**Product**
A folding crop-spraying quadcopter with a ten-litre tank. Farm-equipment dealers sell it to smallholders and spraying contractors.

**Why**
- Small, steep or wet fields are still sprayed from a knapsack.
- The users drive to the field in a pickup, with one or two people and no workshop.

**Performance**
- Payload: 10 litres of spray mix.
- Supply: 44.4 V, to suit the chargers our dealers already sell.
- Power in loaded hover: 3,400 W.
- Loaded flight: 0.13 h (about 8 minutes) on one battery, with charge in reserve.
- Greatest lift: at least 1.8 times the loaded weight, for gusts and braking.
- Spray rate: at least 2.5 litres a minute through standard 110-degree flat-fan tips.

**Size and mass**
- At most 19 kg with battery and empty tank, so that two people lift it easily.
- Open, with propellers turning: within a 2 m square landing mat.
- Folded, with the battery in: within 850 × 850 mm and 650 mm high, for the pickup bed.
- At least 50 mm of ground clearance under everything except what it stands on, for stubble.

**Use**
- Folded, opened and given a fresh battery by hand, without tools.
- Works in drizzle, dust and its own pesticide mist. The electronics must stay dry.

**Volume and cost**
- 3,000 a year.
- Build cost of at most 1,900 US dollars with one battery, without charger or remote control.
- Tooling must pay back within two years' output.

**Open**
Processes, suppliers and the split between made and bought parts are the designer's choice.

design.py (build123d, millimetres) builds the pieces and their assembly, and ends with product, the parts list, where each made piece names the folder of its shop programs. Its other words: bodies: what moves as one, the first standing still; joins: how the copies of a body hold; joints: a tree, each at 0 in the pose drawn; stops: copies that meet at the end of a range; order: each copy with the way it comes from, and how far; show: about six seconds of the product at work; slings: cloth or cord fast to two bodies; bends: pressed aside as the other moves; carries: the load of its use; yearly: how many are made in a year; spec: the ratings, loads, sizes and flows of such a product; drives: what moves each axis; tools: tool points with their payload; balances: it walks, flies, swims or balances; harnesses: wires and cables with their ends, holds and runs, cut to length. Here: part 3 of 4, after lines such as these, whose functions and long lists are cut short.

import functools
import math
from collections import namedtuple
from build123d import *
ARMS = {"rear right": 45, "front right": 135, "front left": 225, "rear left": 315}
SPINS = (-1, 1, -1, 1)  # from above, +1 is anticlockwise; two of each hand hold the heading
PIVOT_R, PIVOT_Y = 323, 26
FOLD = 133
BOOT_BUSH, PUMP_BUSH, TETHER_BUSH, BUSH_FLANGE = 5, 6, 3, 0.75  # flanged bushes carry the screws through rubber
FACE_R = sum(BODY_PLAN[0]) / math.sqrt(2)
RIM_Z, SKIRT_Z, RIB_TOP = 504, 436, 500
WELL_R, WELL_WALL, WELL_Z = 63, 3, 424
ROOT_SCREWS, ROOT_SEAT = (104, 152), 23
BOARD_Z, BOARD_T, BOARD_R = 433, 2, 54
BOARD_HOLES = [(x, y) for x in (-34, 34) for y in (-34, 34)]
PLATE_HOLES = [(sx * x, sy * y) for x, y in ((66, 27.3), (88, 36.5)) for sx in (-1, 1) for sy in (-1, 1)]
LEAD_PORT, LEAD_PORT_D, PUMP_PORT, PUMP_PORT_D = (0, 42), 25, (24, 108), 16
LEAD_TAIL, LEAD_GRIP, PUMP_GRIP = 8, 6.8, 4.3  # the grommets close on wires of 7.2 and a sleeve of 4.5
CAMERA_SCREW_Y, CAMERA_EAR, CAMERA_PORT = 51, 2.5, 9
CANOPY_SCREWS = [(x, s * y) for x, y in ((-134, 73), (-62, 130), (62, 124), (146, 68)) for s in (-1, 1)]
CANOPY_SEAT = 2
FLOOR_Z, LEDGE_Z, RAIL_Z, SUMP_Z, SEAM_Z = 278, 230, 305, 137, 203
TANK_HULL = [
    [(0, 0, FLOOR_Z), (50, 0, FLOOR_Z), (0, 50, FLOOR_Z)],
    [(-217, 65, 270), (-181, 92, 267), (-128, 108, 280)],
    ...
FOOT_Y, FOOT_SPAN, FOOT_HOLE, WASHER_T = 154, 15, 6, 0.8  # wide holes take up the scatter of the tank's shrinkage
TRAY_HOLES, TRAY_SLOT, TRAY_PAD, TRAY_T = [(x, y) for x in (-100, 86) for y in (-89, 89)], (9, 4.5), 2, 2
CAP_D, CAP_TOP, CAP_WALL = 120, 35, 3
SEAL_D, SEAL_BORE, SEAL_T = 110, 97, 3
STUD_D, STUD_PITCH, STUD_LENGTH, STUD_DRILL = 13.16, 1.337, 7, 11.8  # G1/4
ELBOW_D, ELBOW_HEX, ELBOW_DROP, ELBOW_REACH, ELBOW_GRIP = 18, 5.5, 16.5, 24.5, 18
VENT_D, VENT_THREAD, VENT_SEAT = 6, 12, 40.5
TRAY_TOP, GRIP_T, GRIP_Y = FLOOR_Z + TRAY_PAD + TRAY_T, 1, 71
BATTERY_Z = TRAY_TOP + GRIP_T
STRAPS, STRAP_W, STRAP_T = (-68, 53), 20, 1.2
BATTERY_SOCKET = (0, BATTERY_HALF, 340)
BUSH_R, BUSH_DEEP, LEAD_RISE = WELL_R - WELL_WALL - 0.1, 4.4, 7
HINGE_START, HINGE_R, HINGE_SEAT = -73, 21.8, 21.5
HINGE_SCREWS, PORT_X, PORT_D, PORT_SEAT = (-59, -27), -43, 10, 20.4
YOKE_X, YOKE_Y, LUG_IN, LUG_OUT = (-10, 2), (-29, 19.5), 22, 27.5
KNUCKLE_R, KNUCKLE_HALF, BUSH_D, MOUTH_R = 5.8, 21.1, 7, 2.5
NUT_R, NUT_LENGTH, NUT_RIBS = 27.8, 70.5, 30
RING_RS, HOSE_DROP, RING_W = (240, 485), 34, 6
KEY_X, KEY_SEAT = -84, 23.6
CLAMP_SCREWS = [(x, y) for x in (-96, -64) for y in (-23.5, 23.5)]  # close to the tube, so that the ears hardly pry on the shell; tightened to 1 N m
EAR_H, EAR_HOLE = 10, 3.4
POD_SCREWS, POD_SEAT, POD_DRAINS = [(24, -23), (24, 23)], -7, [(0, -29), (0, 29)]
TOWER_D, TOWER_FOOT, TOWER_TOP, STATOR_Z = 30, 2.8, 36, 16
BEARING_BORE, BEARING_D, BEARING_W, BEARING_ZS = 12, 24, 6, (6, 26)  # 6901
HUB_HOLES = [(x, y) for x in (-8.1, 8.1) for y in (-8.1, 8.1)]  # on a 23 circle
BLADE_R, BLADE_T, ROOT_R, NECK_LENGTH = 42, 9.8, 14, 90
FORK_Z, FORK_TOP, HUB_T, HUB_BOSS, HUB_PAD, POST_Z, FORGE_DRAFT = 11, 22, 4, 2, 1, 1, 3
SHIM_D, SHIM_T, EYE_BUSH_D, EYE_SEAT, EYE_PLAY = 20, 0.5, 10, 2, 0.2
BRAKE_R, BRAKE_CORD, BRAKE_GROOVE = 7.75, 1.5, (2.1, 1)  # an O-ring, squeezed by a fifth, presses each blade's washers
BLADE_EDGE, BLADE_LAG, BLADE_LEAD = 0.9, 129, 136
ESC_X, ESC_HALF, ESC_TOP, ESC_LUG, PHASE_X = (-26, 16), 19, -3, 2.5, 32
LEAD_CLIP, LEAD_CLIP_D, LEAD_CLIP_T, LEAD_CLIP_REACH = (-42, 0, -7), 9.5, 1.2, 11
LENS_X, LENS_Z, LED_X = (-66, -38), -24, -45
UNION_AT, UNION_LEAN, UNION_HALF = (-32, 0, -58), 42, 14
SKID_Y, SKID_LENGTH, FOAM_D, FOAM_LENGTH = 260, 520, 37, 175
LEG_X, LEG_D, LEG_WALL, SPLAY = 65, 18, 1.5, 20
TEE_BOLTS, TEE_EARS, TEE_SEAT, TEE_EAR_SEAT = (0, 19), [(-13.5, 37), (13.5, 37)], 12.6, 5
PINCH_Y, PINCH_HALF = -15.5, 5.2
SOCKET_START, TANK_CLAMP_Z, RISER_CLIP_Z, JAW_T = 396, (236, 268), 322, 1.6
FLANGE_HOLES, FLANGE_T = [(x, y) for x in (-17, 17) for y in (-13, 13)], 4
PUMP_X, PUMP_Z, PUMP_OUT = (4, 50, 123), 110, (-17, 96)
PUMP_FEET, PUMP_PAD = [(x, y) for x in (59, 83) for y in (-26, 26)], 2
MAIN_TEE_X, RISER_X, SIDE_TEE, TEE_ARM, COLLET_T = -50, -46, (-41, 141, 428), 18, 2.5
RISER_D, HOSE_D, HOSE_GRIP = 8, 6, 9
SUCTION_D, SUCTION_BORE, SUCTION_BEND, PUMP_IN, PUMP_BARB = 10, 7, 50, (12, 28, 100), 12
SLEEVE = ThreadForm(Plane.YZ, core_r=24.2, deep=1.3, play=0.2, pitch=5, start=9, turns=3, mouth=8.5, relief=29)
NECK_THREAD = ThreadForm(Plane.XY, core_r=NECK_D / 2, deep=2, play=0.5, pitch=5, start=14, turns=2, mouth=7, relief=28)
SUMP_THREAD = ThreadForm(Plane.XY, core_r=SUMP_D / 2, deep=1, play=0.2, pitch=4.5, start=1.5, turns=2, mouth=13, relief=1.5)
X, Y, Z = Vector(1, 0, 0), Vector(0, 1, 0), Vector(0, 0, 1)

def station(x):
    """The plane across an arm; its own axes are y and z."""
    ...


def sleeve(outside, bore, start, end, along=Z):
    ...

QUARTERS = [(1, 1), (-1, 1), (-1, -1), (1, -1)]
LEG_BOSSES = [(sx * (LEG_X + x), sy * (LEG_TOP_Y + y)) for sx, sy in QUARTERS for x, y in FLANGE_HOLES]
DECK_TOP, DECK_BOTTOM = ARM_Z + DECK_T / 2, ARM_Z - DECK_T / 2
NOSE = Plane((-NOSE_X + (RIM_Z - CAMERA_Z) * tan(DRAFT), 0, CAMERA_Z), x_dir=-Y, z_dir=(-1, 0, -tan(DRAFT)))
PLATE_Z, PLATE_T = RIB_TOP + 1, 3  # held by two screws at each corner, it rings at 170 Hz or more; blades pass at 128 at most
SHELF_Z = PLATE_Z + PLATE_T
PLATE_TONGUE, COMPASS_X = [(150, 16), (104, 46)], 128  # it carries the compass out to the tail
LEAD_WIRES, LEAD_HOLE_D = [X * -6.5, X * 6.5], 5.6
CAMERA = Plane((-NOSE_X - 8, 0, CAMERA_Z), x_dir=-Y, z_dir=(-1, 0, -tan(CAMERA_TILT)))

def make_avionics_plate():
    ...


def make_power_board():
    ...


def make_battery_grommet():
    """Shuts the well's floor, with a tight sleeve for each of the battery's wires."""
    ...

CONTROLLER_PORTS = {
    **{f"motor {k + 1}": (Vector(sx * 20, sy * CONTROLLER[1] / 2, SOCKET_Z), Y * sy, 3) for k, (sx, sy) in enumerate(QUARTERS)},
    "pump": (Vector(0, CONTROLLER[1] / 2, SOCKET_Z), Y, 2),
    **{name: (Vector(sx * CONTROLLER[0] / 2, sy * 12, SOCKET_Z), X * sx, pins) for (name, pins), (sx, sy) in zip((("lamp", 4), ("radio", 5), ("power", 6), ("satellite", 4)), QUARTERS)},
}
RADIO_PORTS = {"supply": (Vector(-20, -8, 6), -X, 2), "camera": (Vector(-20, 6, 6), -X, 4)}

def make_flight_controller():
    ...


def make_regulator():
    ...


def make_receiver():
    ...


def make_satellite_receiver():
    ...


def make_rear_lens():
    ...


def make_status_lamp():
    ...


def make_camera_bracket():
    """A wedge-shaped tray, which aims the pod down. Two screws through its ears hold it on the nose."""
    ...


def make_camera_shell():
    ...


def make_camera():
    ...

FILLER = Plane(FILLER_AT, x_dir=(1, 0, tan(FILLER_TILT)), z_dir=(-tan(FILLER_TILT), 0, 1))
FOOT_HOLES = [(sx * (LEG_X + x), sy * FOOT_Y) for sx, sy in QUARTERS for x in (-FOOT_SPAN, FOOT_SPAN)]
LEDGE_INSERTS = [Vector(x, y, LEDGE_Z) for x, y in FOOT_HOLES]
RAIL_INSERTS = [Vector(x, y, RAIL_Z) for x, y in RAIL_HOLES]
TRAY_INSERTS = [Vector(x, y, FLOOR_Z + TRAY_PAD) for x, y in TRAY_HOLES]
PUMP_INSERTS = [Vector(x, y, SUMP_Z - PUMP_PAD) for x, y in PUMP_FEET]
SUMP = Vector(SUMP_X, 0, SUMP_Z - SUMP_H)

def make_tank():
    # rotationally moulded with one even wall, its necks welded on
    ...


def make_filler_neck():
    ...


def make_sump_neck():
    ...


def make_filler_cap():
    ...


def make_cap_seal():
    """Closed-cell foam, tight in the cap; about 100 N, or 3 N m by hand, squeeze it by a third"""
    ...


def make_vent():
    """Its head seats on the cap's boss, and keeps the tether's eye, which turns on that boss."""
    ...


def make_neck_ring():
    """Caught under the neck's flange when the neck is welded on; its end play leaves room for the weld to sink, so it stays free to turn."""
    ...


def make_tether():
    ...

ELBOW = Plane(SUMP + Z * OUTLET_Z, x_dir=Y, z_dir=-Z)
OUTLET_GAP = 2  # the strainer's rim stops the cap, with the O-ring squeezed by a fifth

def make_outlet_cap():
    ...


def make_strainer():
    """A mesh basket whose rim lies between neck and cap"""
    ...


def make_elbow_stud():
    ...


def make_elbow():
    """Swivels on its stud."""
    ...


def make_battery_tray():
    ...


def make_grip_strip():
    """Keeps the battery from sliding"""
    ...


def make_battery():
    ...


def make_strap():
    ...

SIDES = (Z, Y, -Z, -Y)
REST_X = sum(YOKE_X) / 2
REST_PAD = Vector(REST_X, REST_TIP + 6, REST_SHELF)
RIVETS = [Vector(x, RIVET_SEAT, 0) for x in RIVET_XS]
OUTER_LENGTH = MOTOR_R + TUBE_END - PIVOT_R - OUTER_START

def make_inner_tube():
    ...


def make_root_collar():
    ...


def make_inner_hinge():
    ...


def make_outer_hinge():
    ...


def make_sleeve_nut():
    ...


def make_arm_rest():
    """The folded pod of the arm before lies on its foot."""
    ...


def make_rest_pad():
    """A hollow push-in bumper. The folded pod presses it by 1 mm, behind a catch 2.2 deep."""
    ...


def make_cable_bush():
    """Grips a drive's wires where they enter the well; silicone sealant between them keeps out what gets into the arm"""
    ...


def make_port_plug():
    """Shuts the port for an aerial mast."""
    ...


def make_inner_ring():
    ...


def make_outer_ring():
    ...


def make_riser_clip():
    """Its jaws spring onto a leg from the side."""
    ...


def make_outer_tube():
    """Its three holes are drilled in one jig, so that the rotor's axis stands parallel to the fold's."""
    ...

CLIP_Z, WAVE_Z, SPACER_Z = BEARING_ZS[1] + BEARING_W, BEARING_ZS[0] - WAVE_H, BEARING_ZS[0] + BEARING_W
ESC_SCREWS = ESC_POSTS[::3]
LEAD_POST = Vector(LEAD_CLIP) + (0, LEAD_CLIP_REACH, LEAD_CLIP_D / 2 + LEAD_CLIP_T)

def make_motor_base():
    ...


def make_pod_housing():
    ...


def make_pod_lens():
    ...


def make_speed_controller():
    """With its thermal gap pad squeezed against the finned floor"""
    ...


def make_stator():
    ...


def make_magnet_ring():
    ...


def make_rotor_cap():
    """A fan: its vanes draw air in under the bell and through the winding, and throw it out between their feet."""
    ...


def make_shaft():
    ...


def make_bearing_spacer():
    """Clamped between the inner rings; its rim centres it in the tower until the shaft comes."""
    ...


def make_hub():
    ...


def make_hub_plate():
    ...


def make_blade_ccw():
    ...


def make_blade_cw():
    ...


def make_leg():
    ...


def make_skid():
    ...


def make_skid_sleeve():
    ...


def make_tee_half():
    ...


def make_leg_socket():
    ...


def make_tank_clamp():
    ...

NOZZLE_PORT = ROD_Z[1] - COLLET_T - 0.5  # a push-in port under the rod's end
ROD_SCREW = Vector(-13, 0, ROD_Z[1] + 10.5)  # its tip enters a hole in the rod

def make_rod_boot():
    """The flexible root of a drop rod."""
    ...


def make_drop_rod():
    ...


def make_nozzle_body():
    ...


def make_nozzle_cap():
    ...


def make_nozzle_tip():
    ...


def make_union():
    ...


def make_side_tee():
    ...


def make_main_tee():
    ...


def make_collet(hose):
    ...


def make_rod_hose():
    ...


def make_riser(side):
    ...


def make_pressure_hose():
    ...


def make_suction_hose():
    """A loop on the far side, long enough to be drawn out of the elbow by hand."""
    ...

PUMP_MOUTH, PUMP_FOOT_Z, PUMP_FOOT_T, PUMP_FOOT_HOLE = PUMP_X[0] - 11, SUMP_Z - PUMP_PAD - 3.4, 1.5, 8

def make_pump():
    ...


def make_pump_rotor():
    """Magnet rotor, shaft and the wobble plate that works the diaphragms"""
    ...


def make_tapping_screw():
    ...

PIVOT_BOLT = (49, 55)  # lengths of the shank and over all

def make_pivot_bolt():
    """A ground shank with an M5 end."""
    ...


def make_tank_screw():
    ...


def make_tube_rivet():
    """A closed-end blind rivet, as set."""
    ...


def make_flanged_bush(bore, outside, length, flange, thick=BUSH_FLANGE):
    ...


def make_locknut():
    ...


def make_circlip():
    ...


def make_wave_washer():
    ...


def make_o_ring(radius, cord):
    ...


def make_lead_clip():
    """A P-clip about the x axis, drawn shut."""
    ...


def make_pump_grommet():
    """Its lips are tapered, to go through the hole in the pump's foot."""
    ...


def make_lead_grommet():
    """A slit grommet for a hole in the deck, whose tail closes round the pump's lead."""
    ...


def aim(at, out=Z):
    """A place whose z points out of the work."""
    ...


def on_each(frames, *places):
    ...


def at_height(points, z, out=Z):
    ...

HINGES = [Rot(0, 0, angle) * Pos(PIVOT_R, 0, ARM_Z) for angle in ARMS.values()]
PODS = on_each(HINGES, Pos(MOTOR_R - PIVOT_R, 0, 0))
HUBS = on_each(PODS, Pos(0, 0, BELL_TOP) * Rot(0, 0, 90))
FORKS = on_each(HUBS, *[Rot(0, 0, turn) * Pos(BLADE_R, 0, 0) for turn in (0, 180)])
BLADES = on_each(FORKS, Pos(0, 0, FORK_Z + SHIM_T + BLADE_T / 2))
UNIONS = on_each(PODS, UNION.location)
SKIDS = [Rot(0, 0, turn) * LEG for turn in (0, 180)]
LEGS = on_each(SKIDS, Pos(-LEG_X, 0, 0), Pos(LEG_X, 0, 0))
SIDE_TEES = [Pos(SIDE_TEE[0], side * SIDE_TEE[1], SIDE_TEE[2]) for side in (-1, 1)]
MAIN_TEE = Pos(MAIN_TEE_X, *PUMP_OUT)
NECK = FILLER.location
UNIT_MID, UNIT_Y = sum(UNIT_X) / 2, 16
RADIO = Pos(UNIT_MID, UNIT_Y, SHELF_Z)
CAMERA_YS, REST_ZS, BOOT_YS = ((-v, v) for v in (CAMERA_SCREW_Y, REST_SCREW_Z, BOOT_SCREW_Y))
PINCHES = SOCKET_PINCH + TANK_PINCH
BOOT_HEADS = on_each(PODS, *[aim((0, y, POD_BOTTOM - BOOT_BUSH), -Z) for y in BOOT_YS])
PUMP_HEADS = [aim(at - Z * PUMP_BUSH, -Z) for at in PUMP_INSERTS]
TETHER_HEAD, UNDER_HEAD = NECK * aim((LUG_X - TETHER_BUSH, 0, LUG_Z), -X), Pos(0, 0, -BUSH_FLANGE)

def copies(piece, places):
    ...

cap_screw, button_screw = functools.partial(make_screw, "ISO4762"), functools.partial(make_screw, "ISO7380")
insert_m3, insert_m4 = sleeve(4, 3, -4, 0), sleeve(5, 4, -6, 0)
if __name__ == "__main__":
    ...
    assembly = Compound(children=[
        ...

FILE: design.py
        *copies(insert_m3, at_height(CANOPY_SCREWS, RIM_Z) + at_height(PLATE_HOLES, PLATE_Z) + at_height(BOARD_HOLES, BOARD_Z)),  # Upper insert
        *copies(insert_m3, at_height(LEG_BOSSES, SKIRT_Z, -Z)),  # Lower insert
        *copies(button_screw(3, 6), at_height(CANOPY_SCREWS, RIM_Z + CANOPY_SEAT)),  # Canopy screw
        Pos(*LEAD_PORT, WELL_Z) * make_battery_grommet(),  # Battery lead grommet-1
        Pos(*PUMP_PORT, DECK_BOTTOM) * make_lead_grommet(),  # Pump lead grommet-1
        Pos(0, 0, BOARD_Z) * make_power_board(),  # Power board-1
        *copies(button_screw(3, 6), at_height(BOARD_HOLES, BOARD_Z + BOARD_T)),  # Board screw
        Pos(0, 0, PLATE_Z) * make_avionics_plate(),  # Avionics plate-1
        *copies(button_screw(3, 6), at_height(PLATE_HOLES, SHELF_Z)),  # Plate screw
        Pos() * make_flight_controller(),  # Flight controller-1
        Pos(UNIT_MID, -UNIT_Y, SHELF_Z) * make_regulator(),  # Regulator-1
        RADIO * make_receiver(),  # Radio receiver-1
        Pos(COMPASS_X, 0, SHELF_Z) * make_satellite_receiver(),  # Satellite receiver-1
        Pos() * make_rear_lens(),  # Rear lens-1
        Pos() * make_status_lamp(),  # Status lamp-1
        *copies(insert_m3, [NOSE.location * Pos(y, 0, 0) for y in CAMERA_YS]),  # Nose insert
        NOSE.location * make_camera_bracket(),  # Camera bracket-1
        *copies(button_screw(3, 6), [NOSE.location * Pos(y, 0, CAMERA_EAR) for y in CAMERA_YS]),  # Camera screw
        CAMERA.location * make_camera_shell(),  # Camera shell-1
        CAMERA.location * make_camera(),  # Camera-1

        *copies(make_inner_tube(), HINGES),  # Inner tube
        *copies(button_screw(3, 10), on_each(HINGES, *[aim(X * (r - PIVOT_R) + way * ROOT_SEAT, way) for way in (Z, -Z) for r in ROOT_SCREWS])),  # Root screw
        *copies(make_root_collar(), on_each(HINGES, Pos(FACE_R - PIVOT_R, 0, 0))),  # Root collar
        *copies(make_cable_bush(), on_each(HINGES, Pos(BUSH_R - PIVOT_R, 0, 0))),  # Cable bush
        *copies(make_inner_ring(), on_each(HINGES, station(RING_RS[0] - PIVOT_R).location)),  # Inner hose ring
        *copies(make_inner_hinge(), HINGES),  # Inner hinge
        *copies(button_screw(3, 8), on_each(HINGES, *[aim(X * x + way * HINGE_SEAT, way) for way in SIDES for x in HINGE_SCREWS])),  # Hinge screw
        *copies(make_port_plug(), on_each(HINGES, Pos(PORT_X, 0, PORT_SEAT))),  # Port plug
        *copies(insert_m3, on_each(HINGES, *[aim((REST_X, YOKE_Y[0], z), -Y) for z in REST_ZS])),  # Rest insert
        *copies(make_arm_rest(), HINGES),  # Arm rest
        *copies(button_screw(3, 6), on_each(HINGES, *[aim((REST_X, YOKE_Y[0] - 2, z), -Y) for z in REST_ZS])),  # Rest screw
        *copies(make_rest_pad(), on_each(HINGES, Pos(REST_PAD))),  # Rest pad
        *copies(make_pivot_bolt(), on_each(HINGES, Pos(0, PIVOT_Y, LUG_OUT))),  # Pivot bolt
        *copies(sleeve(6, 5, -5, 0), on_each(HINGES, aim((0, PIVOT_Y, -LUG_OUT), -Z))),  # Pivot insert
        *copies(make_flanged_bush(5, BUSH_D + 0.08, 8, 11, 1), on_each(HINGES, *[aim(Y * PIVOT_Y + way * KNUCKLE_HALF, way) for way in (Z, -Z)])),  # Pivot bush
        *copies(make_outer_hinge(), HINGES),  # Outer hinge
        *copies(make_sleeve_nut(), HINGES),  # Sleeve nut
        *copies(make_outer_tube(), HINGES),  # Outer tube
        *copies(make_tube_rivet(), on_each(HINGES, *[aim(at, Y) for at in RIVETS])),  # Tube rivet
        *copies(make_outer_ring(), on_each(HINGES, station(RING_RS[1] - PIVOT_R).location)),  # Outer hose ring

        *copies(make_motor_base(), PODS),  # Motor base
        *copies(make_pod_housing(), PODS),  # Pod housing
        *copies(cap_screw(3, 16), on_each(PODS, *at_height(CLAMP_SCREWS, EAR_H))),  # Clamp screw
        *copies(cap_screw(3, 16), on_each(PODS, *at_height(POD_SCREWS, POD_SEAT, -Z))),  # Pod screw
        *copies(button_screw(3, 6), on_each(PODS, Pos(KEY_X, 0, KEY_SEAT))),  # Levelling screw
        *copies(make_pod_lens(), PODS),  # Pod lens
        *copies(make_speed_controller(), PODS),  # Speed controller
        *copies(button_screw(3, 8), on_each(PODS, *[aim(at - Z * ESC_LUG, -Z) for at in ESC_SCREWS])),  # Controller screw
        *copies(make_lead_clip(), on_each(PODS, Pos(LEAD_CLIP))),  # Lead clip
        *copies(button_screw(4, 8), on_each(PODS, aim(LEAD_POST - Z * 2 * LEAD_CLIP_T, -Z))),  # Clip screw
        *copies(make_stator(), PODS),  # Stator
        *copies(make_magnet_ring(), PODS),  # Magnet ring
        *copies(sleeve(BEARING_D, 16, 0, BEARING_W), on_each(PODS, *[Pos(0, 0, z) for z in BEARING_ZS])),  # Bearing outer ring
        *copies(sleeve(15.8, BEARING_BORE, 0, BEARING_W), on_each(PODS, *[Pos(0, 0, z) for z in BEARING_ZS])),  # Bearing inner ring
        *copies(make_wave_washer(), on_each(PODS, Pos(0, 0, WAVE_Z))),  # Wave washer
        *copies(make_bearing_spacer(), on_each(PODS, Pos(0, 0, SPACER_Z))),  # Bearing spacer
        *copies(make_circlip(), on_each(PODS, Pos(0, 0, CLIP_Z))),  # Circlip
        *copies(make_rotor_cap(), PODS),  # Rotor cap
        *copies(make_shaft(), PODS),  # Motor shaft
        *copies(sleeve(15, 5.3, 0, 1), on_each(PODS, aim(Z * BEARING_ZS[0], -Z))),  # End washer
        *copies(button_screw(5, 10), on_each(PODS, aim(Z * (BEARING_ZS[0] - 1), -Z))),  # End screw
        *copies(make_hub(), HUBS),  # Propeller hub
        *copies(make_hub_plate(), on_each(HUBS, Pos(0, 0, FORK_TOP))),  # Hub plate
        *copies(cap_screw(3, 35), on_each(HUBS, *at_height(HUB_HOLES, FORK_TOP + HUB_T + HUB_BOSS))),  # Hub screw
        *copies(make_blade_cw(), [place for k, place in enumerate(BLADES) if SPINS[k // 2] < 0]),  # Clockwise blade
        *copies(make_blade_ccw(), [place for k, place in enumerate(BLADES) if SPINS[k // 2] > 0]),  # Anticlockwise blade
        *copies(sleeve(EYE_BUSH_D - 0.02, 5.2, FORK_Z - EYE_SEAT, FORK_TOP + EYE_SEAT), FORKS),  # Blade bush
        *copies(sleeve(SHIM_D, EYE_BUSH_D + EYE_PLAY, 0, SHIM_T), on_each(FORKS, Pos(0, 0, FORK_Z), Pos(0, 0, FORK_TOP - SHIM_T))),  # Friction washer
        *copies(make_o_ring(BRAKE_R, BRAKE_CORD), on_each(BLADES, Pos(0, 0, BLADE_T / 2 - 0.4))),  # Friction ring
        *copies(cap_screw(5, 25), on_each(FORKS, Pos(0, 0, FORK_TOP + HUB_T))),  # Blade bolt

        *copies(make_leg_socket(), LEGS),  # Leg socket
        *copies(cap_screw(3, 8), at_height(LEG_BOSSES, SKIRT_Z - FLANGE_T, -Z)),  # Socket screw
        *copies(make_leg(), LEGS),  # Leg
        *copies(make_tank_clamp(), LEGS),  # Tank clamp
        *copies(cap_screw(3, 16), on_each(LEGS, *[aim((-PINCH_HALF, PINCH_Y, z), -X) for z in PINCHES])),  # Pinch screw
        *copies(make_locknut(), on_each(LEGS, *[aim((PINCH_HALF, PINCH_Y, z), X) for z in PINCHES])),  # Pinch nut
        *copies(make_skid(), SKIDS),  # Skid
        *copies(make_tee_half(), on_each(LEGS, Pos(), Rot(0, 0, 180))),  # Tee half
        *copies(button_screw(3, 30), on_each(LEGS, *[aim((0, -TEE_SEAT, z), -Y) for z in TEE_BOLTS])),  # Tee bolt
        *copies(cap_screw(3, 16), on_each(LEGS, *[aim((x, -TEE_EAR_SEAT, z), -Y) for x, z in TEE_EARS])),  # Tee screw
        *copies(make_locknut(), on_each(LEGS, *[aim((0, TEE_SEAT, z), Y) for z in TEE_BOLTS], *[aim((x, TEE_EAR_SEAT, z), Y) for x, z in TEE_EARS])),  # Tee nut
        *copies(make_skid_sleeve(), on_each(SKIDS, *[Pos(side * (SKID_LENGTH - FOAM_LENGTH) / 2, 0, 0) for side in (-1, 1)])),  # Skid sleeve

        Pos() * make_tank(),  # Tank-1
        NECK * make_filler_neck(),  # Filler neck-1
        Pos(SUMP) * make_sump_neck(),  # Sump neck-1
        *copies(insert_m4, [aim(at) for at in LEDGE_INSERTS + TRAY_INSERTS + RAIL_INSERTS]),  # Tank insert
        *copies(insert_m4, [aim(at, -Z) for at in PUMP_INSERTS]),  # Pump insert
        *copies(make_tank_screw(), at_height(FOOT_HOLES, LEDGE_Z + FLANGE_T)),  # Tank screw
        NECK * make_neck_ring(),  # Neck ring-1
        NECK * Pos(0, 0, CAP_TOP - CAP_WALL - SEAL_T) * make_cap_seal(),  # Cap seal-1
        NECK * make_filler_cap(),  # Filler cap-1
        NECK * make_tether(),  # Tether-1
        NECK * Pos(0, 0, VENT_SEAT) * make_vent(),  # Vent-1
        TETHER_HEAD * UNDER_HEAD * make_flanged_bush(3, 4.5, TETHER_BUSH, 7.5),  # Tether bush-1
        TETHER_HEAD * make_tapping_screw(),  # Tether screw-1
        Pos(SUMP - Z * OUTLET_GAP / 2) * make_o_ring(19.25, 2.5),  # Outlet seal-1
        Pos(SUMP) * make_strainer(),  # Strainer-1
        Pos(SUMP) * make_outlet_cap(),  # Outlet cap-1
        ELBOW.location * make_elbow_stud(),  # Elbow stud-1
        ELBOW.location * make_elbow(),  # Outlet elbow-1
        ELBOW.location * aim((ELBOW_REACH, 0, ELBOW_DROP), X) * make_collet(SUCTION_D),  # Elbow collet-1
        Pos(0, 0, TRAY_TOP - TRAY_T) * make_battery_tray(),  # Battery tray-1
        *copies(button_screw(4, 8), at_height(TRAY_HOLES, TRAY_TOP)),  # Tray screw
        *copies(make_grip_strip(), [Pos(0, y, TRAY_TOP) for y in (-GRIP_Y, GRIP_Y)]),  # Grip strip
        Pos(0, 0, BATTERY_Z) * make_battery(),  # Battery-1
        *copies(make_strap(), [Pos(x, 0, BATTERY_Z) for x in STRAPS]),  # Battery strap

        Pos() * make_pump(),  # Pump-1
        Pos() * make_pump_rotor(),  # Pump rotor-1
        *copies(make_pump_grommet(), at_height(PUMP_FEET, PUMP_FOOT_Z)),  # Pump grommet
        *copies(make_flanged_bush(4, 5.5, PUMP_BUSH, 9.5), on_each(PUMP_HEADS, UNDER_HEAD)),  # Pump bush
        *copies(button_screw(4, 12), PUMP_HEADS),  # Pump screw
        Pos() * make_suction_hose(),  # Suction hose-1
        Pos(0, *PUMP_OUT) * make_pressure_hose(),  # Pressure hose-1
        MAIN_TEE * make_main_tee(),  # Main tee-1
        Pos() * make_riser(-1),  # Left riser-1
        Pos() * make_riser(1),  # Right riser-1
        *copies(make_riser_clip(), [leg * Pos(0, 0, RISER_CLIP_Z) * Rot(0, 0, turn) for leg, turn in ((LEGS[0], 90), (LEGS[3], -90))]),  # Riser clip
        *copies(make_side_tee(), SIDE_TEES),  # Side tee
        *copies(make_collet(RISER_D), [aim((PUMP_MOUTH, *PUMP_OUT), -X), *[MAIN_TEE * aim(way * TEE_ARM, way) for way in (X, -Y, Y)], *on_each(SIDE_TEES, aim(Z * -TEE_ARM, -Z))]),  # Large collet
        *copies(make_collet(HOSE_D), on_each(UNIONS, *[aim(way * UNION_HALF, way) for way in (Z, -Z)]) + on_each(SIDE_TEES, *[aim(way * TEE_ARM, way) for way in (-X, X)])),  # Small collet
        *copies(make_union(), UNIONS),  # Union
        *copies(make_rod_hose(), PODS),  # Rod hose
        *copies(make_rod_boot(), PODS),  # Rod boot
        *copies(make_flanged_bush(3, 4.5, BOOT_BUSH, 7.5), on_each(BOOT_HEADS, UNDER_HEAD)),  # Boot bush
        *copies(cap_screw(3, 10), BOOT_HEADS),  # Boot screw
        *copies(make_drop_rod(), PODS),  # Drop rod

        *copies(make_nozzle_body(), PODS),  # Nozzle body
        *copies(make_collet(HOSE_D), on_each(PODS, Pos(0, 0, NOZZLE_PORT))),  # Nozzle collet
        *copies(button_screw(3, 8), on_each(PODS, aim(ROD_SCREW, -X))),  # Rod screw
        *copies(make_nozzle_tip(), PODS),  # Nozzle tip
        *copies(make_nozzle_cap(), PODS),  # Nozzle cap
    ])


# Pieces

BLACK, DARK_METAL, ANODISED, RUBBER = "#2b2b2d plastic", "#303032 paint", "#303032 anodised", "black rubber"
NYLON = "PA6-GF30"


def made(folder, material, finish, **more):
    return {"folder": folder, "material": material, "finish": finish, **more}


def bought(name, material, finish, grams, **more):
    return {"bought": name, "material": material, "finish": finish, "grams": grams, **more}


def thread(male, d, pitch, start, end):
    return {"male": male, "d": d, "pitch": pitch, "from": start, "to": end}


MOTOR = "frameless outrunner motor 8120, 36 slots, 42 poles, 100 KV, 44.4 V 2500 W"
PUMP = "brushless motor 44.4 V 60 W with diaphragm head, 5 L/min open flow, built-in bypass valve that opens at 0.48 MPa, controller and bracket"
SWIVEL = "push-in elbow G1/4, 10 mm tube, swivelling, with EPDM seals, 10 bar"
NOZZLE = "flat-fan spray nozzle 110-015 with 6 mm push-in inlet, diaphragm check valve and bayonet cap"
# Screws that end in metal or an insert go in with medium thread locker; all nuts are self-locking.
STANDARD = {
    "ISO7380 M3x6": ("Board screw", "Plate screw", "Rest screw", "Levelling screw", "Camera screw"), "ISO7380 M3x8": ("Hinge screw", "Rod screw", "Controller screw"), "ISO7380 M3x10": ("Root screw",),
    "ISO7380 M3x30": ("Tee bolt",), "ISO7380 M4x8": ("Tray screw", "Clip screw"), "ISO7380 M4x12": ("Pump screw",), "ISO7380 M5x10": ("End screw",),
    "ISO4762 M3x8": ("Socket screw",), "ISO4762 M3x10": ("Boot screw",), "ISO4762 M3x16": ("Clamp screw", "Pod screw", "Pinch screw", "Tee screw"),
    "ISO4762 M3x35": ("Hub screw",), "ISO4762 M5x25": ("Blade bolt",),
    "TAPPING 2.9x9.5": ("Tether screw",), "ISO10511 M3": ("Pinch nut", "Tee nut"),
    "INSERT M3x4": ("Upper insert", "Lower insert", "Nose insert", "Rest insert"), "INSERT M4x6": ("Tank insert", "Pump insert"), "INSERT M5x5": ("Pivot insert",),
    "BEARING 6901": ("Bearing outer ring", "Bearing inner ring"), "ORING 36x2.5": ("Outlet seal",), "ORING 14x1.5": ("Friction ring",),
}
FINISHES = {**dict.fromkeys(("Hinge screw", "Root screw", "Rest screw", "Clamp screw", "Tray screw", "Pump screw"), "stainless steel"), **dict.fromkeys(("Tee nut", "Pinch nut", "Rod screw"), "blackened steel")}

pieces = {
    "Body": made("body", NYLON, BLACK),
    "Canopy": made("canopy", "ASA", "#f2f3f5 plastic"),
    "Canopy gasket": made("gasket", "foam", RUBBER),  # soft closed-cell EPDM
    "Power board": made("power_board", "FR4", "green"),
    "Avionics plate": made("avionics_plate", "phenolic laminate", BLACK),
    "Rear lens": made("rear_lens", "PC", "clear"),
    "Camera bracket": made("camera_bracket", "ASA", BLACK),
    "Camera shell": made("camera_shell", "ASA", BLACK),
    "Inner tube": made("inner_tube", "aluminium 6061-T6", ANODISED),
    "Root collar": made("root_collar", "rubber EPDM", RUBBER),
    "Inner hose ring": made("inner_ring", "rubber EPDM", RUBBER),
    "Outer hose ring": made("outer_ring", "rubber EPDM", RUBBER),
    "Riser clip": made("riser_clip", "PA6", BLACK, flexible=True),
    "Cable bush": made("cable_bush", "rubber EPDM", RUBBER),
    "Battery lead grommet": made("battery_grommet", "rubber EPDM", RUBBER),
    "Port plug": made("port_plug", "rubber EPDM", RUBBER),
    "Inner hinge": made("inner_hinge", NYLON, BLACK),
    "Outer hinge": made("outer_hinge", NYLON, BLACK),
    "Sleeve nut": made("sleeve_nut", NYLON, BLACK),
    "Arm rest": made("arm_rest", NYLON, BLACK),
    "Motor base": made("motor_base", "aluminium A380", DARK_METAL),
    "Pod housing": made("pod_housing", "aluminium A380", DARK_METAL),
    "Pod lens": made("pod_lens", "PC", "#7dff5a plastic"),
    "Bearing spacer": made("bearing_spacer", "aluminium 6061-T6", "aluminium"),
    "Rotor cap": made("rotor_cap", "aluminium A380", DARK_METAL),
    "Motor shaft": made("shaft", "stainless steel 420", "stainless steel"),
    "Propeller hub": made("hub", "aluminium 6061-T6", "#18181a anodised"),
    "Hub plate": made("hub_plate", "aluminium 6061-T6", "#18181a anodised"),
    "Clockwise blade": made("blade_cw", NYLON, BLACK),
    "Anticlockwise blade": made("blade_ccw", NYLON, BLACK),
    "Leg socket": made("leg_socket", NYLON, BLACK),
    "Tank clamp": made("tank_clamp", NYLON, BLACK),
    "Tee half": made("tee_half", NYLON, BLACK),
    "Leg": made("leg", "aluminium 6061-T6", ANODISED),
    "Skid": made("skid", "aluminium 6061-T6", ANODISED),
    "Skid sleeve": made("skid_sleeve", "foam", RUBBER),
    "Tank": made("tank", "HDPE", "#e9e9e7 plastic"),
    "Filler neck": made("filler_neck", "HDPE", "#e9e9e7 plastic"),
    "Sump neck": made("sump_neck", "HDPE", "#e9e9e7 plastic"),
    "Neck ring": made("neck_ring", "PP", BLACK),
    "Cap seal": made("cap_seal", "foam", RUBBER),  # closed-cell EPDM
    "Filler cap": made("filler_cap", "PP", "#1d1d1f plastic"),
    "Tether": made("tether", "rubber EPDM", RUBBER),
    "Outlet cap": made("outlet_cap", "PP", BLACK),
    "Battery tray": made("battery_tray", "aluminium 5052-H32", ANODISED),
    "Rod boot": made("rod_boot", "rubber EPDM", RUBBER),
    "Drop rod": made("drop_rod", "aluminium 6061-T6", ANODISED),

    "Outer tube": bought("roll-wrapped carbon tube 40 x 37 x 325, jig-drilled", "carbon fibre", "#353537 plastic", 91),
    "Tube rivet": bought("closed-end blind rivet 3.2 x 8, dome, stainless, grip 3 to 5", "stainless steel 304", "stainless steel", 0.7, set=True),
    "Rest pad": bought("hollow push-in rubber bumper 10 x 6, 50 Shore A, for a 4 mm hole in 4 mm", "rubber EPDM", RUBBER, 0.4),
    "Pivot bush": bought("flanged bronze bush 5 x 7 x 8, flange 11 x 1", "phosphor bronze", "brass", 2),
    "Pivot bolt": bought("hinge bolt, ground shank 5 x 49, M5 with locking patch", "stainless steel 304", "stainless steel", 9, threads=[thread(True, 5, 0.8, *[Z * -z for z in PIVOT_BOLT])]),
    "Canopy screw": bought("sealing button screw M3 x 6 with an O-ring under its head", "stainless steel 304", "blackened steel", 0.6, threads=[thread(True, 3, 0.5, Z * 0, Z * -6)]),
    "Boot bush": bought("flanged plain bush 3 x 4.5 x 5, flange 7.5, plastic", "PA6", BLACK, 0.1),
    "Tether bush": bought("flanged plain bush 3 x 4.5 x 3, flange 7.5, plastic", "PA6", BLACK, 0.1),
    "Pump bush": bought("flanged plain bush 4 x 5.5 x 6, flange 9.5, plastic", "PA6", BLACK, 0.2),
    "Stator": bought(MOTOR, "copper", "copper", 390),  # wound on a stack of silicon steel
    "Magnet ring": bought(MOTOR, "steel", DARK_METAL, 150),
    "Speed controller": bought("potted field-oriented speed controller 44.4 V 80 A, with green LED and thermal gap pad", "aluminium", BLACK, 70),
    "Circlip": bought("bore circlip DIN 472 24 x 1.2, groove 25.2 x 1.3", "spring steel", "blackened steel", 1.5, flexible=True),
    "End washer": bought("large washer ISO 7093 M5", "stainless steel 304", "stainless steel", 1.5),
    "Wave washer": bought("wave spring washer for bearing 6901, 23.6 x 20 x 0.3, 30 N", "spring steel", "steel", 0.3, flexible=True),
    "Lead clip": bought("nylon P-clip 9.5 mm, 10 wide, M4", "PA6", BLACK, 0.8, flexible=True),
    "Friction washer": bought("PTFE washer 10.2 x 20 x 0.5", "PTFE", "#d8d8d8 plastic", 0.3),
    "Blade bush": bought("ground spacer bush 5.2 x 10 x 15", "stainless steel 303", "stainless steel", 6.8),
    "Flight controller": bought("flight controller 5 V 3 W, with gyroscopes, accelerometers and barometer", "aluminium", DARK_METAL, 85),
    "Regulator": bought("power module 44.4 V to 5 V 3 A and 12 V 2 A, with voltage sensing", "aluminium", DARK_METAL, 40),
    "Radio receiver": bought("2.4 GHz control and video receiver 12 V 3 W", "ABS", BLACK, 20),
    "Satellite receiver": bought("three-constellation satellite receiver with compass 5 V 0.5 W", "ABS", "#c9c9c4 plastic", 30),
    "Status lamp": bought("RGB status LED module for CAN, 5 V 0.5 W", "ABS", "white plastic", 6),
    "Camera": bought("FPV camera module with two LED lamps 12 V 3 W", "aluminium", "#a9adb0 plastic", 40),
    "Pump lead grommet": bought("slit sleeve grommet for a 16 mm hole and a 4.5 mm lead", "rubber", RUBBER, 1),
    "Pump grommet": bought("taper-lipped damping grommet, 5 bore, for an 8 mm hole in 1.5 mm", "rubber", RUBBER, 0.5),
    "Grip strip": bought("self-adhesive rubber strip 10 x 1", "rubber", RUBBER, 3),
    "Battery": bought("lithium polymer battery 12S 44.4 V 16 Ah in a hard case, with protection board, thermistor, handle and anti-spark socket", "ABS", "#252527 plastic", 4700),
    "Battery strap": bought("hook-and-loop strap 20 x 600", "fabric", "#161616 plastic", 10),
    "Vent": bought("tank vent valve M6 with seal", "PP", BLACK, 4, threads=[thread(True, VENT_D, 1, Z * 0, Z * -VENT_THREAD)]),
    "Strainer": bought("suction strainer 50 mesh with a 36 mm rim", "stainless steel 316", "stainless steel", 8),
    "Elbow stud": bought(SWIVEL, "acetal (POM)", "#161616 plastic", 3, threads=[thread(True, STUD_D, STUD_PITCH, Z * 0, Z * -STUD_LENGTH)]),
    "Outlet elbow": bought(SWIVEL, "acetal (POM)", "#161616 plastic", 9),
    "Elbow collet": bought(SWIVEL, "acetal (POM)", "#2424c8 plastic", 0.6),
    "Tank screw": bought("socket screw M4 x 12 with a captive 9 mm washer", "steel", "blackened steel", 2.3, threads=[thread(True, 4, 0.7, Z * 0, Z * (WASHER_T - 12))]),
    "Pump": bought(PUMP, NYLON, "#1d1d1f plastic", 320),
    "Pump rotor": bought(PUMP, "steel", "steel", 80),
    "Main tee": bought("push-in tee 8-8-8, 10 bar", "acetal (POM)", "#161616 plastic", 9),
    "Side tee": bought("push-in reducing tee 6-8-6, 10 bar", "acetal (POM)", "#161616 plastic", 7),
    "Union": bought("push-in union 6-6, 10 bar", "acetal (POM)", "#161616 plastic", 4),
    "Large collet": bought("release collet for 8 mm push-in fittings", "acetal (POM)", "#2424c8 plastic", 0.5),
    "Small collet": bought("release collet for 6 mm push-in fittings", "acetal (POM)", "#2424c8 plastic", 0.4),
    "Suction hose": bought("PU hose 10 x 7", "TPU", "clear", 10, tube=SUCTION_D),
    "Pressure hose": bought("PU hose 8 x 5, pump to tee", "TPU", "clear", 2, tube=RISER_D),
    "Left riser": bought("PU hose 8 x 5, left", "TPU", "clear", 17, tube=RISER_D),
    "Right riser": bought("PU hose 8 x 5, right", "TPU", "clear", 18, tube=RISER_D),
    "Rod hose": bought("PU hose 6 x 4", "TPU", "clear", 3, tube=HOSE_D),
    "Nozzle body": bought(NOZZLE, "acetal (POM)", BLACK, 26, threads=[thread(False, 3, 0.5, ROD_SCREW, ROD_SCREW + X * 6)]),
    "Nozzle collet": bought(NOZZLE, "acetal (POM)", "#2424c8 plastic", 0.4),
    "Nozzle cap": bought(NOZZLE, "acetal (POM)", "#12b812 plastic", 6),
    "Nozzle tip": bought(NOZZLE, "ceramic", "#0e8f12 plastic", 2),
    **{name: {"bought": size, **({"finish": FINISHES[name]} if name in FINISHES else {})} for size, names in STANDARD.items() for name in names},
}


# Bodies, joints and order of assembly

def one(name, k):
    return f"{name}-{k + 1}"


def some(name, count, k=0):
    """The copies of the k-th set of that many."""
    return [one(name, k * count + i) for i in range(count)]


def spot(frame, point):
    return (frame * Pos(Vector(point))).position


def way(frame, direction):
    return spot(frame, direction) - frame.position


def put(names, direction=None, travel=20):
    names = [names] if isinstance(names, str) else names
    return {"put": names} if direction is None else {"put": names, "from": direction, "travel": travel}


def screwed(name, at, direction, pitch, turns, travel=20):
    return {"put": [name], "path": [direction * pitch * turns, direction * travel], "lead": pitch, "at": at}


def threaded(*names):
    return {"put": list(names), "in_place": "threaded"}


def built_aside(name, steps, direction, travel):
    return [{"group": name, "steps": steps}, put("@" + name, direction, travel)]


bodies, joins, joints, stops, bends, drives, propellers = {"frame": ["Body-1"]}, [], [], [], [], [], []
NUT_TRAVEL = RING_RS[1] - RING_W / 2 - PIVOT_R - SLEEVE.mouth - NUT_LENGTH  # back to the hose ring
UNSCREWED = NUT_TRAVEL / SLEEVE.pitch * 360  # the nut is free after four turns and slides the rest

joins += [[name, "Body-1", "press"] for name in some("Upper insert", 20) + some("Lower insert", 16) + some("Nose insert", 2)]  # all inserts are knurled and set with heat
joins += [[name, "Body-1", "snap"] for name in ("Battery lead grommet-1", "Pump lead grommet-1")]
joins += [["Rear lens-1", "Body-1", "glue"], ["Status lamp-1", "Rear lens-1", "glue"], ["Camera-1", "Camera shell-1", "glue"], ["Camera shell-1", "Camera bracket-1", "glue"]]
joins.append(["Camera bracket-1", "Body-1", "glue"])  # a film of sealant that peels off
order = [
    put("Body-1"), put(some("Upper insert", 20), Z, 90), put(some("Lower insert", 16), -Z), put(some("Nose insert", 2), NOSE.z_dir),
    put("Battery lead grommet-1", -Z), put("Power board-1", Z, 80), put(some("Board screw", 4), Z, 80),
    put("Rear lens-1", X), {"put": ["Status lamp-1"], "path": [X * -8, Z * 40]},
    {"group": "camera", "steps": [put("Camera shell-1"), put("Camera-1", -CAMERA.z_dir, 40)]},
    *built_aside("camera pod", [put("Camera bracket-1"), put("@camera", CAMERA.z_dir)], -X, 20), put(some("Camera screw", 2), NOSE.z_dir, 50),
]

for k, (arm, hinge, pod) in enumerate(zip(ARMS, HINGES, PODS)):
    this = functools.partial(one, k=k)
    out, side, slant = way(hinge, X), way(hinge, Y), way(UNIONS[k], Z)
    blades = some("Clockwise blade" if SPINS[k] < 0 else "Anticlockwise blade", 2, k // 2)
    washers, friction_rings = some("Friction washer", 4, k), some("Friction ring", 2, k)
    outer_rings, inner_rings, bushes, collets = (some(name, 2, k) for name in ("Bearing outer ring", "Bearing inner ring", "Pivot bush", "Small collet"))
    bodies[f"{arm} arm"] = [
        *map(this, ("Outer tube", "Outer hinge", "Outer hose ring", "Motor base", "Pod housing", "Pod lens", "Speed controller", "Stator", "Wave washer", "Circlip")),
        *map(this, ("Lead clip", "Clip screw", "Levelling screw", "Rod boot", "Drop rod", "Rod hose", "Union", "Nozzle body", "Nozzle collet", "Nozzle tip", "Nozzle cap", "Rod screw")),
        *outer_rings, *bushes, *collets, *some("Clamp screw", 4, k), *[name for kind in ("Tube rivet", "Controller screw", "Pod screw", "Boot bush", "Boot screw") for name in some(kind, 2, k)]]
    bodies[f"{arm} nut"] = [this("Sleeve nut")]
    bodies[f"{arm} rotor"] = [
        *map(this, ("Rotor cap", "Magnet ring", "Motor shaft", "Bearing spacer", "End washer", "End screw", "Propeller hub", "Hub plate")),
        *inner_rings, *some("Hub screw", 4, k), *washers, *some("Blade bush", 2, k), *some("Blade bolt", 2, k)]
    joints += [
        {"name": f"{arm} fold", "type": "hinge", "on": "frame", "moves": f"{arm} arm", "at": spot(hinge, Y * PIVOT_Y), "axis": Z, "range": [0, FOLD],
         "after": {f"{arm} lock": UNSCREWED, f"{arm} blade 1": 90, f"{arm} blade 2": -90}, "holds_by": [this("Sleeve nut"), this("Inner hinge")]},
        {"name": f"{arm} lock", "type": "screw", "on": f"{arm} arm", "moves": f"{arm} nut", "at": hinge.position, "axis": out, "pitch": SLEEVE.pitch, "range": [0, UNSCREWED], "comes_out": True},
        {"name": f"{arm} rotor", "type": "hinge", "on": f"{arm} arm", "moves": f"{arm} rotor", "at": spot(pod, Z * STATOR_Z), "axis": Z},
    ]
    for j, name in enumerate(blades):
        bodies[f"{arm} blade {j + 1}"] = [name, friction_rings[j]]
        joints.append({"name": f"{arm} blade {j + 1}", "type": "hinge", "on": f"{arm} rotor", "moves": f"{arm} blade {j + 1}", "at": BLADES[2 * k + j].position, "axis": Z,
                       "range": sorted((-SPINS[k] * BLADE_LAG, SPINS[k] * BLADE_LEAD)), "holds_by": [washers[2 * j + 1], friction_rings[j]]})
    stops += [{"joint": f"{arm} fold", "at": 0, "between": [this("Outer hinge"), this("Inner hinge")]},
              {"joint": f"{arm} lock", "at": UNSCREWED, "between": [this("Sleeve nut"), this("Outer hose ring")]},
              {"joint": f"{arm} fold", "at": FOLD, "between": [this("Pod housing"), one("Arm rest", (k + 1) % 4)]}]
    bends.append([one("Rest pad", (k + 1) % 4), this("Pod housing")])
    drives.append({"joint": f"{arm} rotor", "by": [this("Stator"), this("Magnet ring")], "rated": 3, "peak": 5.4, "speed": 3840 * 6})  # 31 and 57 A at 100 KV, cooled by the cap's fan
    joins += [[this(a), this(b), how] for a, b, how in (
        ("Root collar", "Inner tube", "press"), ("Inner hose ring", "Inner tube", "press"), ("Port plug", "Inner hinge", "press"), ("Rest pad", "Arm rest", "snap"),
        ("Outer tube", "Outer hinge", "glue"), ("Outer hose ring", "Outer tube", "press"),
        ("Stator", "Motor base", "glue"), ("Circlip", "Motor base", "snap"), ("Pod lens", "Pod housing", "glue"),
        ("Magnet ring", "Rotor cap", "glue"), ("Motor shaft", "Rotor cap", "press"),
        ("Drop rod", "Rod boot", "press"), ("Nozzle collet", "Nozzle body", "press"), ("Rod hose", "Nozzle body", "press"), ("Rod hose", "Union", "press"))]
    joins += [[this("Cable bush"), "Body-1", "press"], [this("Pivot insert"), this("Inner hinge"), "press"]]
    joins.append([outer_rings[1], this("Motor base"), "glue"])  # removable compound stops this ring creeping; the circlip takes the lift
    joins += [[name, this(host), "stake"] for name in some("Tube rivet", 2, k) for host in ("Outer hinge", "Outer tube")]
    for names, host in ((some("Rest insert", 2, k), "Inner hinge"), (bushes, "Outer hinge"), (collets, "Union")):
        joins += [[name, this(host), "press"] for name in names]
    order += [
        *built_aside(f"{arm} root", [
            put(this("Inner hinge")), put(some("Rest insert", 2, k), -side), put(this("Pivot insert"), -Z), put(this("Inner tube"), -out, 70),
            *[put(some("Hinge screw", 2, 4 * k + j), way(hinge, face)) for j, face in enumerate(SIDES)],
            put(this("Port plug"), Z), put(this("Arm rest"), -side), put(some("Rest screw", 2, k), -side, 35), put(this("Rest pad"), Z),
            put(this("Inner hose ring"), -out, 160), put(this("Root collar"), -out, 100)], out, 80),
        put(some("Root screw", 2, 2 * k), Z, 30), put(some("Root screw", 2, 2 * k + 1), -Z, 30),
        *built_aside(f"{arm} arm", [put(this("Outer hinge")), put(bushes[0], Z), put(bushes[1], -Z), put(this("Outer tube"), out, 70), put(some("Tube rivet", 2, k), side)], out, 50),
        put(this("Pivot bolt"), Z, 80),
        screwed(this("Sleeve nut"), hinge.position, out, SLEEVE.pitch, 4, OUTER_LENGTH), put(this("Outer hose ring"), out, 190),
        {"group": f"{arm} bell", "steps": [put(this("Rotor cap")), put(this("Motor shaft"), Z, 50)]},
        *built_aside(f"{arm} drive", [
            put(this("Motor base")), put(this("Wave washer"), Z, 40), put([outer_rings[0], inner_rings[0]], Z, 40), put(this("Bearing spacer"), Z, 40), put([outer_rings[1], inner_rings[1]], Z),
            put(this("Circlip"), Z), put([this("Stator"), this("Magnet ring")], Z, 40), put(f"@{arm} bell", Z, 50),
            put(this("End washer"), -Z), put(this("End screw"), -Z), put(this("Speed controller"), -Z), put(some("Controller screw", 2, k), -Z),
            put(this("Lead clip"), -side, 40), put(this("Clip screw"), -Z)], Z, 50),
        {"put": [this("Cable bush")], "path": [out * -6, Z * 60]},
        *built_aside(f"{arm} housing", [put(this("Pod housing")), put(this("Pod lens"), -Z)], -Z, 30),
        put(this("Levelling screw"), Z), put(some("Clamp screw", 4, k), Z, 30), put(some("Pod screw", 2, k), -Z, 35),
        {"group": f"{arm} union", "steps": [put(this("Union")), put(collets[0], slant, 8), put(collets[1], -slant, 8)]},
        {"group": f"{arm} nozzle", "steps": [put(this("Nozzle body")), put(this("Nozzle collet"), Z, 30), put(this("Nozzle tip"), -Z), put(this("Nozzle cap"), -Z, 30)]},
        # The hose stands out of the rod's end, and is pushed home in the nozzle before the rod enters its socket.
        *built_aside(f"{arm} rod", [
            put(this("Drop rod")), threaded(this("Rod hose")), put(f"@{arm} nozzle", -Z, 40), put(this("Rod screw"), -out),
            put(this("Rod boot"), Z, 40), put(f"@{arm} union", slant)], -Z, 20),
        put(some("Boot bush", 2, k), -Z), put(some("Boot screw", 2, k), -Z),
    ]
    # Blades are paired to 0.2 g, the bolts are tightened on their bushes, and the propeller is balanced on its pilot bore.
    propellers += built_aside(f"{arm} propeller", [
        put(this("Propeller hub")), put(some("Blade bush", 2, k), Z), put(washers[::2], Z), put(blades, Z), put(friction_rings, Z), put(washers[1::2], Z),
        put(this("Hub plate"), Z), put(some("Blade bolt", 2, k), Z, 35)], Z, 20)

tank_steps = [
    put("Tank-1"), put("Neck ring-1", FILLER.z_dir), put("Filler neck-1", FILLER.z_dir), put("Sump neck-1", -Z), put(some("Tank insert", 18), Z), put(some("Pump insert", 4), -Z),
    put("Battery tray-1", Z, 40), put(some("Tray screw", 4) + some("Grip strip", 2), Z, 40), put(some("Tank clamp", 4), Z, 90), put(some("Tank screw", 8), Z, 90),
    put("@pump", -Z, 60), put(some("Pump bush", 4), -Z, 50), put(some("Pump screw", 4), -Z, 50),
    screwed("@filler cap", FILLER.origin, FILLER.z_dir, NECK_THREAD.pitch, 4), put("Tether-1", FILLER.z_dir, 50),
    put("Vent-1", FILLER.z_dir), put("Tether bush-1", -FILLER.x_dir, 10), put("Tether screw-1", -FILLER.x_dir, 12),
]
# The tank brings its clamps up the left legs, and the right legs pass through theirs. As the legs splay, that fixes its height.
left, right = (way(skid, -Z) for skid in SKIDS)
order += [
    put(some("Leg socket", 4), -Z, 30), put(some("Socket screw", 16), -Z), put(some("Leg", 2), left, 50),
    {"group": "filler cap", "steps": [put("Filler cap-1"), put("Cap seal-1", -FILLER.z_dir, 35)]},
    {"group": "pump", "steps": [put(["Pump-1", "Pump rotor-1"]), put(some("Pump grommet", 4), Z), put("Large collet-1", -X), put("Pressure hose-1", -X)]},
    *built_aside("tank", tank_steps, left, 270), put(some("Leg", 2, 1), right, 220),
]
joins += [["Riser clip-1", "Leg-1", "clamp"], ["Riser clip-2", "Leg-4", "clamp"]]
for k, leg in enumerate(LEGS):
    joins += [[one(name, k), one("Leg", k), "clamp"] for name in ("Leg socket", "Tank clamp")] + [[one("Skid sleeve", k), one("Skid", k // 2), "press"]]
    order += [put(some("Pinch screw", 4, k), way(leg, -X)), put(some("Pinch nut", 4, k), way(leg, X), 10)]
for k, skid in enumerate(SKIDS):
    inward, halves = way(skid, Y), some("Tee half", 4, k)
    order += [put(halves[1::2], inward), put(one("Skid", k), -inward, 30), put(halves[::2], -inward),
              put(some("Tee bolt", 4, k) + some("Tee screw", 4, k), -inward, 35), put(some("Tee nut", 8, k), inward),
              *[put(one("Skid sleeve", 2 * k + j), way(skid, end), FOAM_LENGTH + 5) for j, end in enumerate((-X, X))]]

bodies["filler cap"] = ["Filler cap-1", "Cap seal-1", "Vent-1"]
joints.append({"name": "filler cap", "type": "screw", "on": "frame", "moves": "filler cap", "at": FILLER.origin, "axis": FILLER.z_dir, "pitch": NECK_THREAD.pitch, "range": [0, 4 * 360], "comes_out": True})
bodies["pump rotor"] = ["Pump rotor-1"]
joints.append({"name": "pump", "type": "hinge", "on": "frame", "moves": "pump rotor", "at": [PUMP_X[1], 0, PUMP_Z], "axis": X})
drives.append({"joint": "pump", "by": ["Pump-1", "Pump rotor-1"], "rated": 0.15, "peak": 0.3, "speed": 3000 * 6})
AVIONICS = ["Flight controller-1", "Regulator-1", "Radio receiver-1", "Satellite receiver-1"]
joins += [[name, "Tank-1", "press"] for name in some("Tank insert", 18) + some("Pump insert", 4)]
joins += [["Filler neck-1", "Tank-1", "weld"], ["Sump neck-1", "Tank-1", "weld"], ["Strainer-1", "Sump neck-1", "press"], ["Cap seal-1", "Filler cap-1", "press"]]
joins += [[name, "Pump-1", "snap"] for name in some("Pump grommet", 4)]
joins += [[name, "Battery-1", "tie"] for name in some("Battery strap", 2)]  # closed by hook and loop
joins += [[name, "Battery tray-1", "glue"] for name in some("Grip strip", 2)]
joins += [[name, "Avionics plate-1", "glue"] for name in AVIONICS]  # adhesive foam pads
# collets are captive in their fittings, and hold the hoses by their teeth
joins += [[one("Large collet", j), host, "press"] for j, host in enumerate(["Pump-1", *["Main tee-1"] * 3, "Side tee-1", "Side tee-2"])]
joins += [[one("Small collet", 8 + j), one("Side tee", j // 2), "press"] for j in range(4)] + [["Elbow collet-1", "Outlet elbow-1", "press"]]
for name, ends in (("Suction hose-1", ("Outlet elbow-1", "Pump-1")), ("Pressure hose-1", ("Pump-1", "Main tee-1")), ("Left riser-1", ("Main tee-1", "Side tee-1")), ("Right riser-1", ("Main tee-1", "Side tee-2"))):
    joins += [[name, end, "press"] for end in ends]
order += [
    *built_aside("main tee", [put("Main tee-1"), *[put(one("Large collet", j + 1), branch, 8) for j, branch in enumerate((X, -Y, Y))]], -X, HOSE_GRIP + COLLET_T + 0.5),
    put(some("Riser clip", 2), X, 30), threaded("Left riser-1", "Right riser-1"), put("Pump lead grommet-1", -Z, 50),
    {"group": "outlet", "steps": [put("Outlet cap-1"), put("Outlet seal-1", Z), put(["Elbow stud-1", "Outlet elbow-1"], -Z), put("Elbow collet-1", Y, 8)]},
    put("Strainer-1", -Z, 30), screwed("@outlet", SUMP, -Z, SUMP_THREAD.pitch, 3), threaded("Suction hose-1"),
]
for k in range(2):
    order += built_aside(f"side tee {k + 1}", [put(one("Side tee", k)), put(one("Large collet", 4 + k), -Z, 8), put(one("Small collet", 8 + 2 * k), -X, 8), put(one("Small collet", 9 + 2 * k), X, 8)], Y * (2 * k - 1), 30)
order += [
    put("Avionics plate-1", Z, 30), put(some("Plate screw", 8), Z), put(AVIONICS, Z, 30),
    put("Canopy gasket-1", Z), put("Canopy-1", Z, 60), put(some("Canopy screw", 8), Z, 40),
    *propellers, put(some("Hub screw", 16), Z, 40),
    {"put": ["Battery-1"], "path": [Z * 5, X * 300]}, threaded(*some("Battery strap", 2)),
]


# Wiring
#
# Rails     VBAT 44.4 V from the pack: 76 A in loaded hover, 220 A for seconds; QS8 anti-spark plug, 2 x AWG6 to the power board,
#           which is varnished, and so are the lead's joints once they are soldered
#           VPUMP and VREG: VBAT behind fuses of 5 A and 2 A on the board
#           +5V 3 A from the regulator to the flight controller, which passes it on to satellite receiver and status lamp
#           +12V 2 A from the regulator to the radio, which passes it on to the camera and its lamps
# Rotors    each motor has an 80 A speed controller in its pod (3 x AWG12, 27 A in hover), fed from J2 to J5 by 2 x AWG12: 18.5 A
#           in hover, 55 A for seconds, with no fuse, as a blown one would drop the craft; its throttle comes from a motor port
#           of the flight controller. No brakes and no encoders.
# Pump      its own controller, fed from J6 by 2 x AWG20, with a throttle from the flight controller's pump port
# Sensors   gyroscopes, accelerometers and barometer are in the flight controller; the compass is in the satellite receiver,
#           alone at the tail, 95 mm from the nearest drive leads, which are twisted; the regulator reports the pack's voltage
# Stop      the pilot disarms by radio, as a lost link does; pulling the battery plug cuts everything

harnesses = []
THROTTLE = [("PWM", 3, 1, "white"), ("GND", 4, 2, "black")]  # net, the unit's wire, the port's pin, colour
CAN = [("+5V", "red", 0.1), ("CANH", "yellow", 0.02), ("CANL", "green", 0.02), ("GND", "black", 0.1)]


def lead(unit, at, out, row, pitch=1.4):
    return {"on": unit, "by": "lead", "at": at, "out": out, "row": row, "pitch": pitch}


def gh_plug(unit, at, out, pins):
    return {"on": unit, "by": f"JST GH {pins}", "at": at, "out": out, "row": Z.cross(out)}


def port(name, **more):
    return {**gh_plug("Flight controller-1", *CONTROLLER_PORTS[name]), "after": "Flight controller-1", **more}


def radio_port(name):
    at, out, pins = RADIO_PORTS[name]
    return gh_plug("Radio receiver-1", spot(RADIO, at), out, pins)


def on_board(ref):
    return {"board": "Power board-1", "ref": ref}


def taped(x, y):
    return {"by": "tape", "on": "Avionics plate-1", "at": [x, y, SHELF_Z + 1.5], "along": X}


def signal_lead(name, start, end, run, nets, **holds):
    wires = [[net, f"a.{k + 1}", f"b.{k + 1}", f"AWG26 {colour}", amps] for k, (net, colour, amps) in enumerate(nets)]
    return {"name": name, "after": "Flight controller-1", "ends": {"a": start, "b": end}, "holds": holds, "runs": [{"via": ["a", *run, "b"], "cover": "twisted"}], "wires": wires}


harnesses.append({
    "name": "Battery lead", "after": "Power board-1",
    "ends": {"minus": {**on_board("J1"), "out": -Z}, "plus": {**on_board("J8"), "out": -Z},
             "pack": {"on": "Battery-1", "by": "QS8 2", "at": BATTERY_SOCKET, "out": Y, "row": X}},
    "holds": {**{name: {"by": "Battery lead grommet-1", "at": Vector(*LEAD_PORT, WELL_Z - LEAD_TAIL / 2) + wire, "along": -Z} for name, wire in zip(("left", "right"), LEAD_WIRES)},
              "fork": {"at": [0, 82, 389], "along": Y}},
    "runs": [["minus", 14, "left", 58, "fork"], ["plus", 14, "right", 58, "fork"], ["fork", 120, [0, 118, 389], [0, 142, 365], [0, 122, 341], "pack"]],
    "wires": [["GND", "minus.1", "pack.1", "AWG6 silicone black", 76], ["VBAT", "plus.1", "pack.2", "AWG6 silicone red", 76]]})

for k, (arm, hinge, pod, (sx, sy)) in enumerate(zip(ARMS, HINGES, PODS, QUARTERS)):
    out, side, controller = way(hinge, X), way(hinge, Y), one("Speed controller", k)
    tee, slant = SIDE_TEES[sy > 0], way(UNIONS[k], Z)
    slack = [spot(hinge, (300 - 60 * j, 11 * (-1) ** j, -4)) for j in range(5)]  # what the fold takes up snakes in the outer tube
    harnesses += [
        {"name": f"Phases, {arm}", "after": controller,
         "ends": {"esc": lead(controller, spot(pod, (ESC_X[1], 0, -10)), out, side, 6),
                  "motor": {**lead(one("Stator", k), spot(pod, (PHASE_X, 0, STATOR_Z - 2)), -Z, side, 6), "by": "solder"}},
         "runs": [["esc", 34, "motor"]],
         "wires": [[net, f"esc.{j + 1}", f"motor.{j + 1}", f"AWG12 silicone {colour}", 27] for j, (net, colour) in enumerate(zip("UVW", ("blue", "yellow", "orange")))]},
        {"name": f"Drive lead, {arm}", "after": f"@{arm} drive",
         "ends": {"esc": lead(controller, spot(pod, (ESC_X[0], 0, -7)), -out, side, 4.8), "board": on_board(f"J{k + 2}"),
                  "port": port(f"motor {k + 1}", keyed="numbered sleeves; each motor is run before its propeller goes on")},
         "holds": {"pod": {"by": one("Lead clip", k), "at": spot(pod, LEAD_CLIP), "along": -out},
                   "well": {"by": one("Cable bush", k), "after": one("Cable bush", k), "at": spot(hinge, (BUSH_R + 1.4 - PIVOT_R, 0, LEAD_RISE)), "along": -out}},
         "runs": [["esc", 16, "pod"], {"via": ["pod", 651, *slack, hinge.position, "well"], "cover": "braid"},  # twisted in pairs under the braid
                  ["well", 46, "board"], {"via": ["well", 64, [sx * 28, sy * 39, 490], [sx * 21, sy * 37, 507], "port"], "cover": "twisted"}],
         "wires": [["GND", "esc.1", "board.1", "AWG12 silicone black", 18.5], ["VBAT", "esc.2", "board.2", "AWG12 silicone red", 18.5],
                   *[[net, f"esc.{wire}", f"port.{pin}", f"AWG26 silicone {colour}", 0.02] for net, wire, pin, colour in THROTTLE]]},
        {"name": f"Arm hose, {arm}", "after": "Avionics plate-1",
         "ends": {"tee": {"on": one("Small collet", 8 + 2 * (sy > 0) + (sx > 0)), "by": "fitting", "at": spot(tee, X * sx * (TEE_ARM + COLLET_T)), "out": X * sx},
                  "nozzle": {"on": one("Small collet", 2 * k), "by": "fitting", "at": spot(UNIONS[k], Z * (UNION_HALF + COLLET_T)), "out": slant}},
         "holds": {name: {"by": one(f"{name} hose ring", k), "at": spot(hinge, (r - PIVOT_R, 0, -HOSE_DROP)), "along": out} for name, r in zip(("Inner", "Outer"), RING_RS)},
         "runs": [["tee", 204 if sx > 0 else 119, "Inner", 252, spot(hinge, (20, 20, -HOSE_DROP - 8)), "Outer", 187, spot(pod, (LENS_X[0], 0, -HOSE_DROP)), "nozzle"]],
         "cables": [{"kind": "PU hose 6x4 clear", "d": HOSE_D, "from": "tee", "to": "nozzle"}]},
    ]

BELLY = [Vector(corner) for corner in TANK_HULL[7]]
harnesses.append({
    "name": "Pump lead", "after": "Leg-3",
    "ends": {"pump": lead("Pump-1", [PUMP_X[2] - 20, 19, PUMP_Z], Y, X, 2.1), "board": on_board("J6"), "port": port("pump")},
    "holds": {**{name: {"tie": "Leg-3", "at": spot(LEGS[2], (0, LEG_D / 2 + 2.6, z)), "along": way(LEGS[2], Z)} for name, z in (("low", 330), ("high", 380))},
              "belly": {"by": "tape", "on": "Tank-1", "at": BELLY[1] * 0.6 + BELLY[2] * 0.4 - Z * 3, "along": (BELLY[1] - BELLY[2]).normalized()},
              "band": {"by": "tape", "on": "Tank-1", "at": [96, 169.6, 216], "along": Z},
              "deck": {"by": "Pump lead grommet-1", "after": "Pump lead grommet-1", "at": [*PUMP_PORT, DECK_BOTTOM - LEAD_TAIL + 2], "along": Z},
              "rib": {"by": "glue", "on": "Body-1", "at": [14, WELL_R - 1, RIB_TOP + 2.8], "along": -Y}},
    "runs": [{"via": ["pump", 114, "belly", 95, [88, 164, 194], "band", 125, [96, 169, 238], [84, 150, 280], [70, 142, 310], "low", 51, "high", 110,
                      [48, 108, 404], [26, 108, 432], "deck", 85, [22, 104, 496], [18, 86, 505], "rib"], "cover": "sleeve"},
             ["rib", 70, [6, 40, 486], "board"], {"via": ["rib", 43, "port"], "cover": "twisted"}],
    "wires": [["GND", "pump.1", "board.1", "AWG20 silicone black", 1.4], ["VPUMP", "pump.2", "board.2", "AWG20 silicone red", 1.4],
              *[[net, f"pump.{wire}", f"port.{pin}", f"AWG26 silicone {colour}", 0.02] for net, wire, pin, colour in THROTTLE]]})
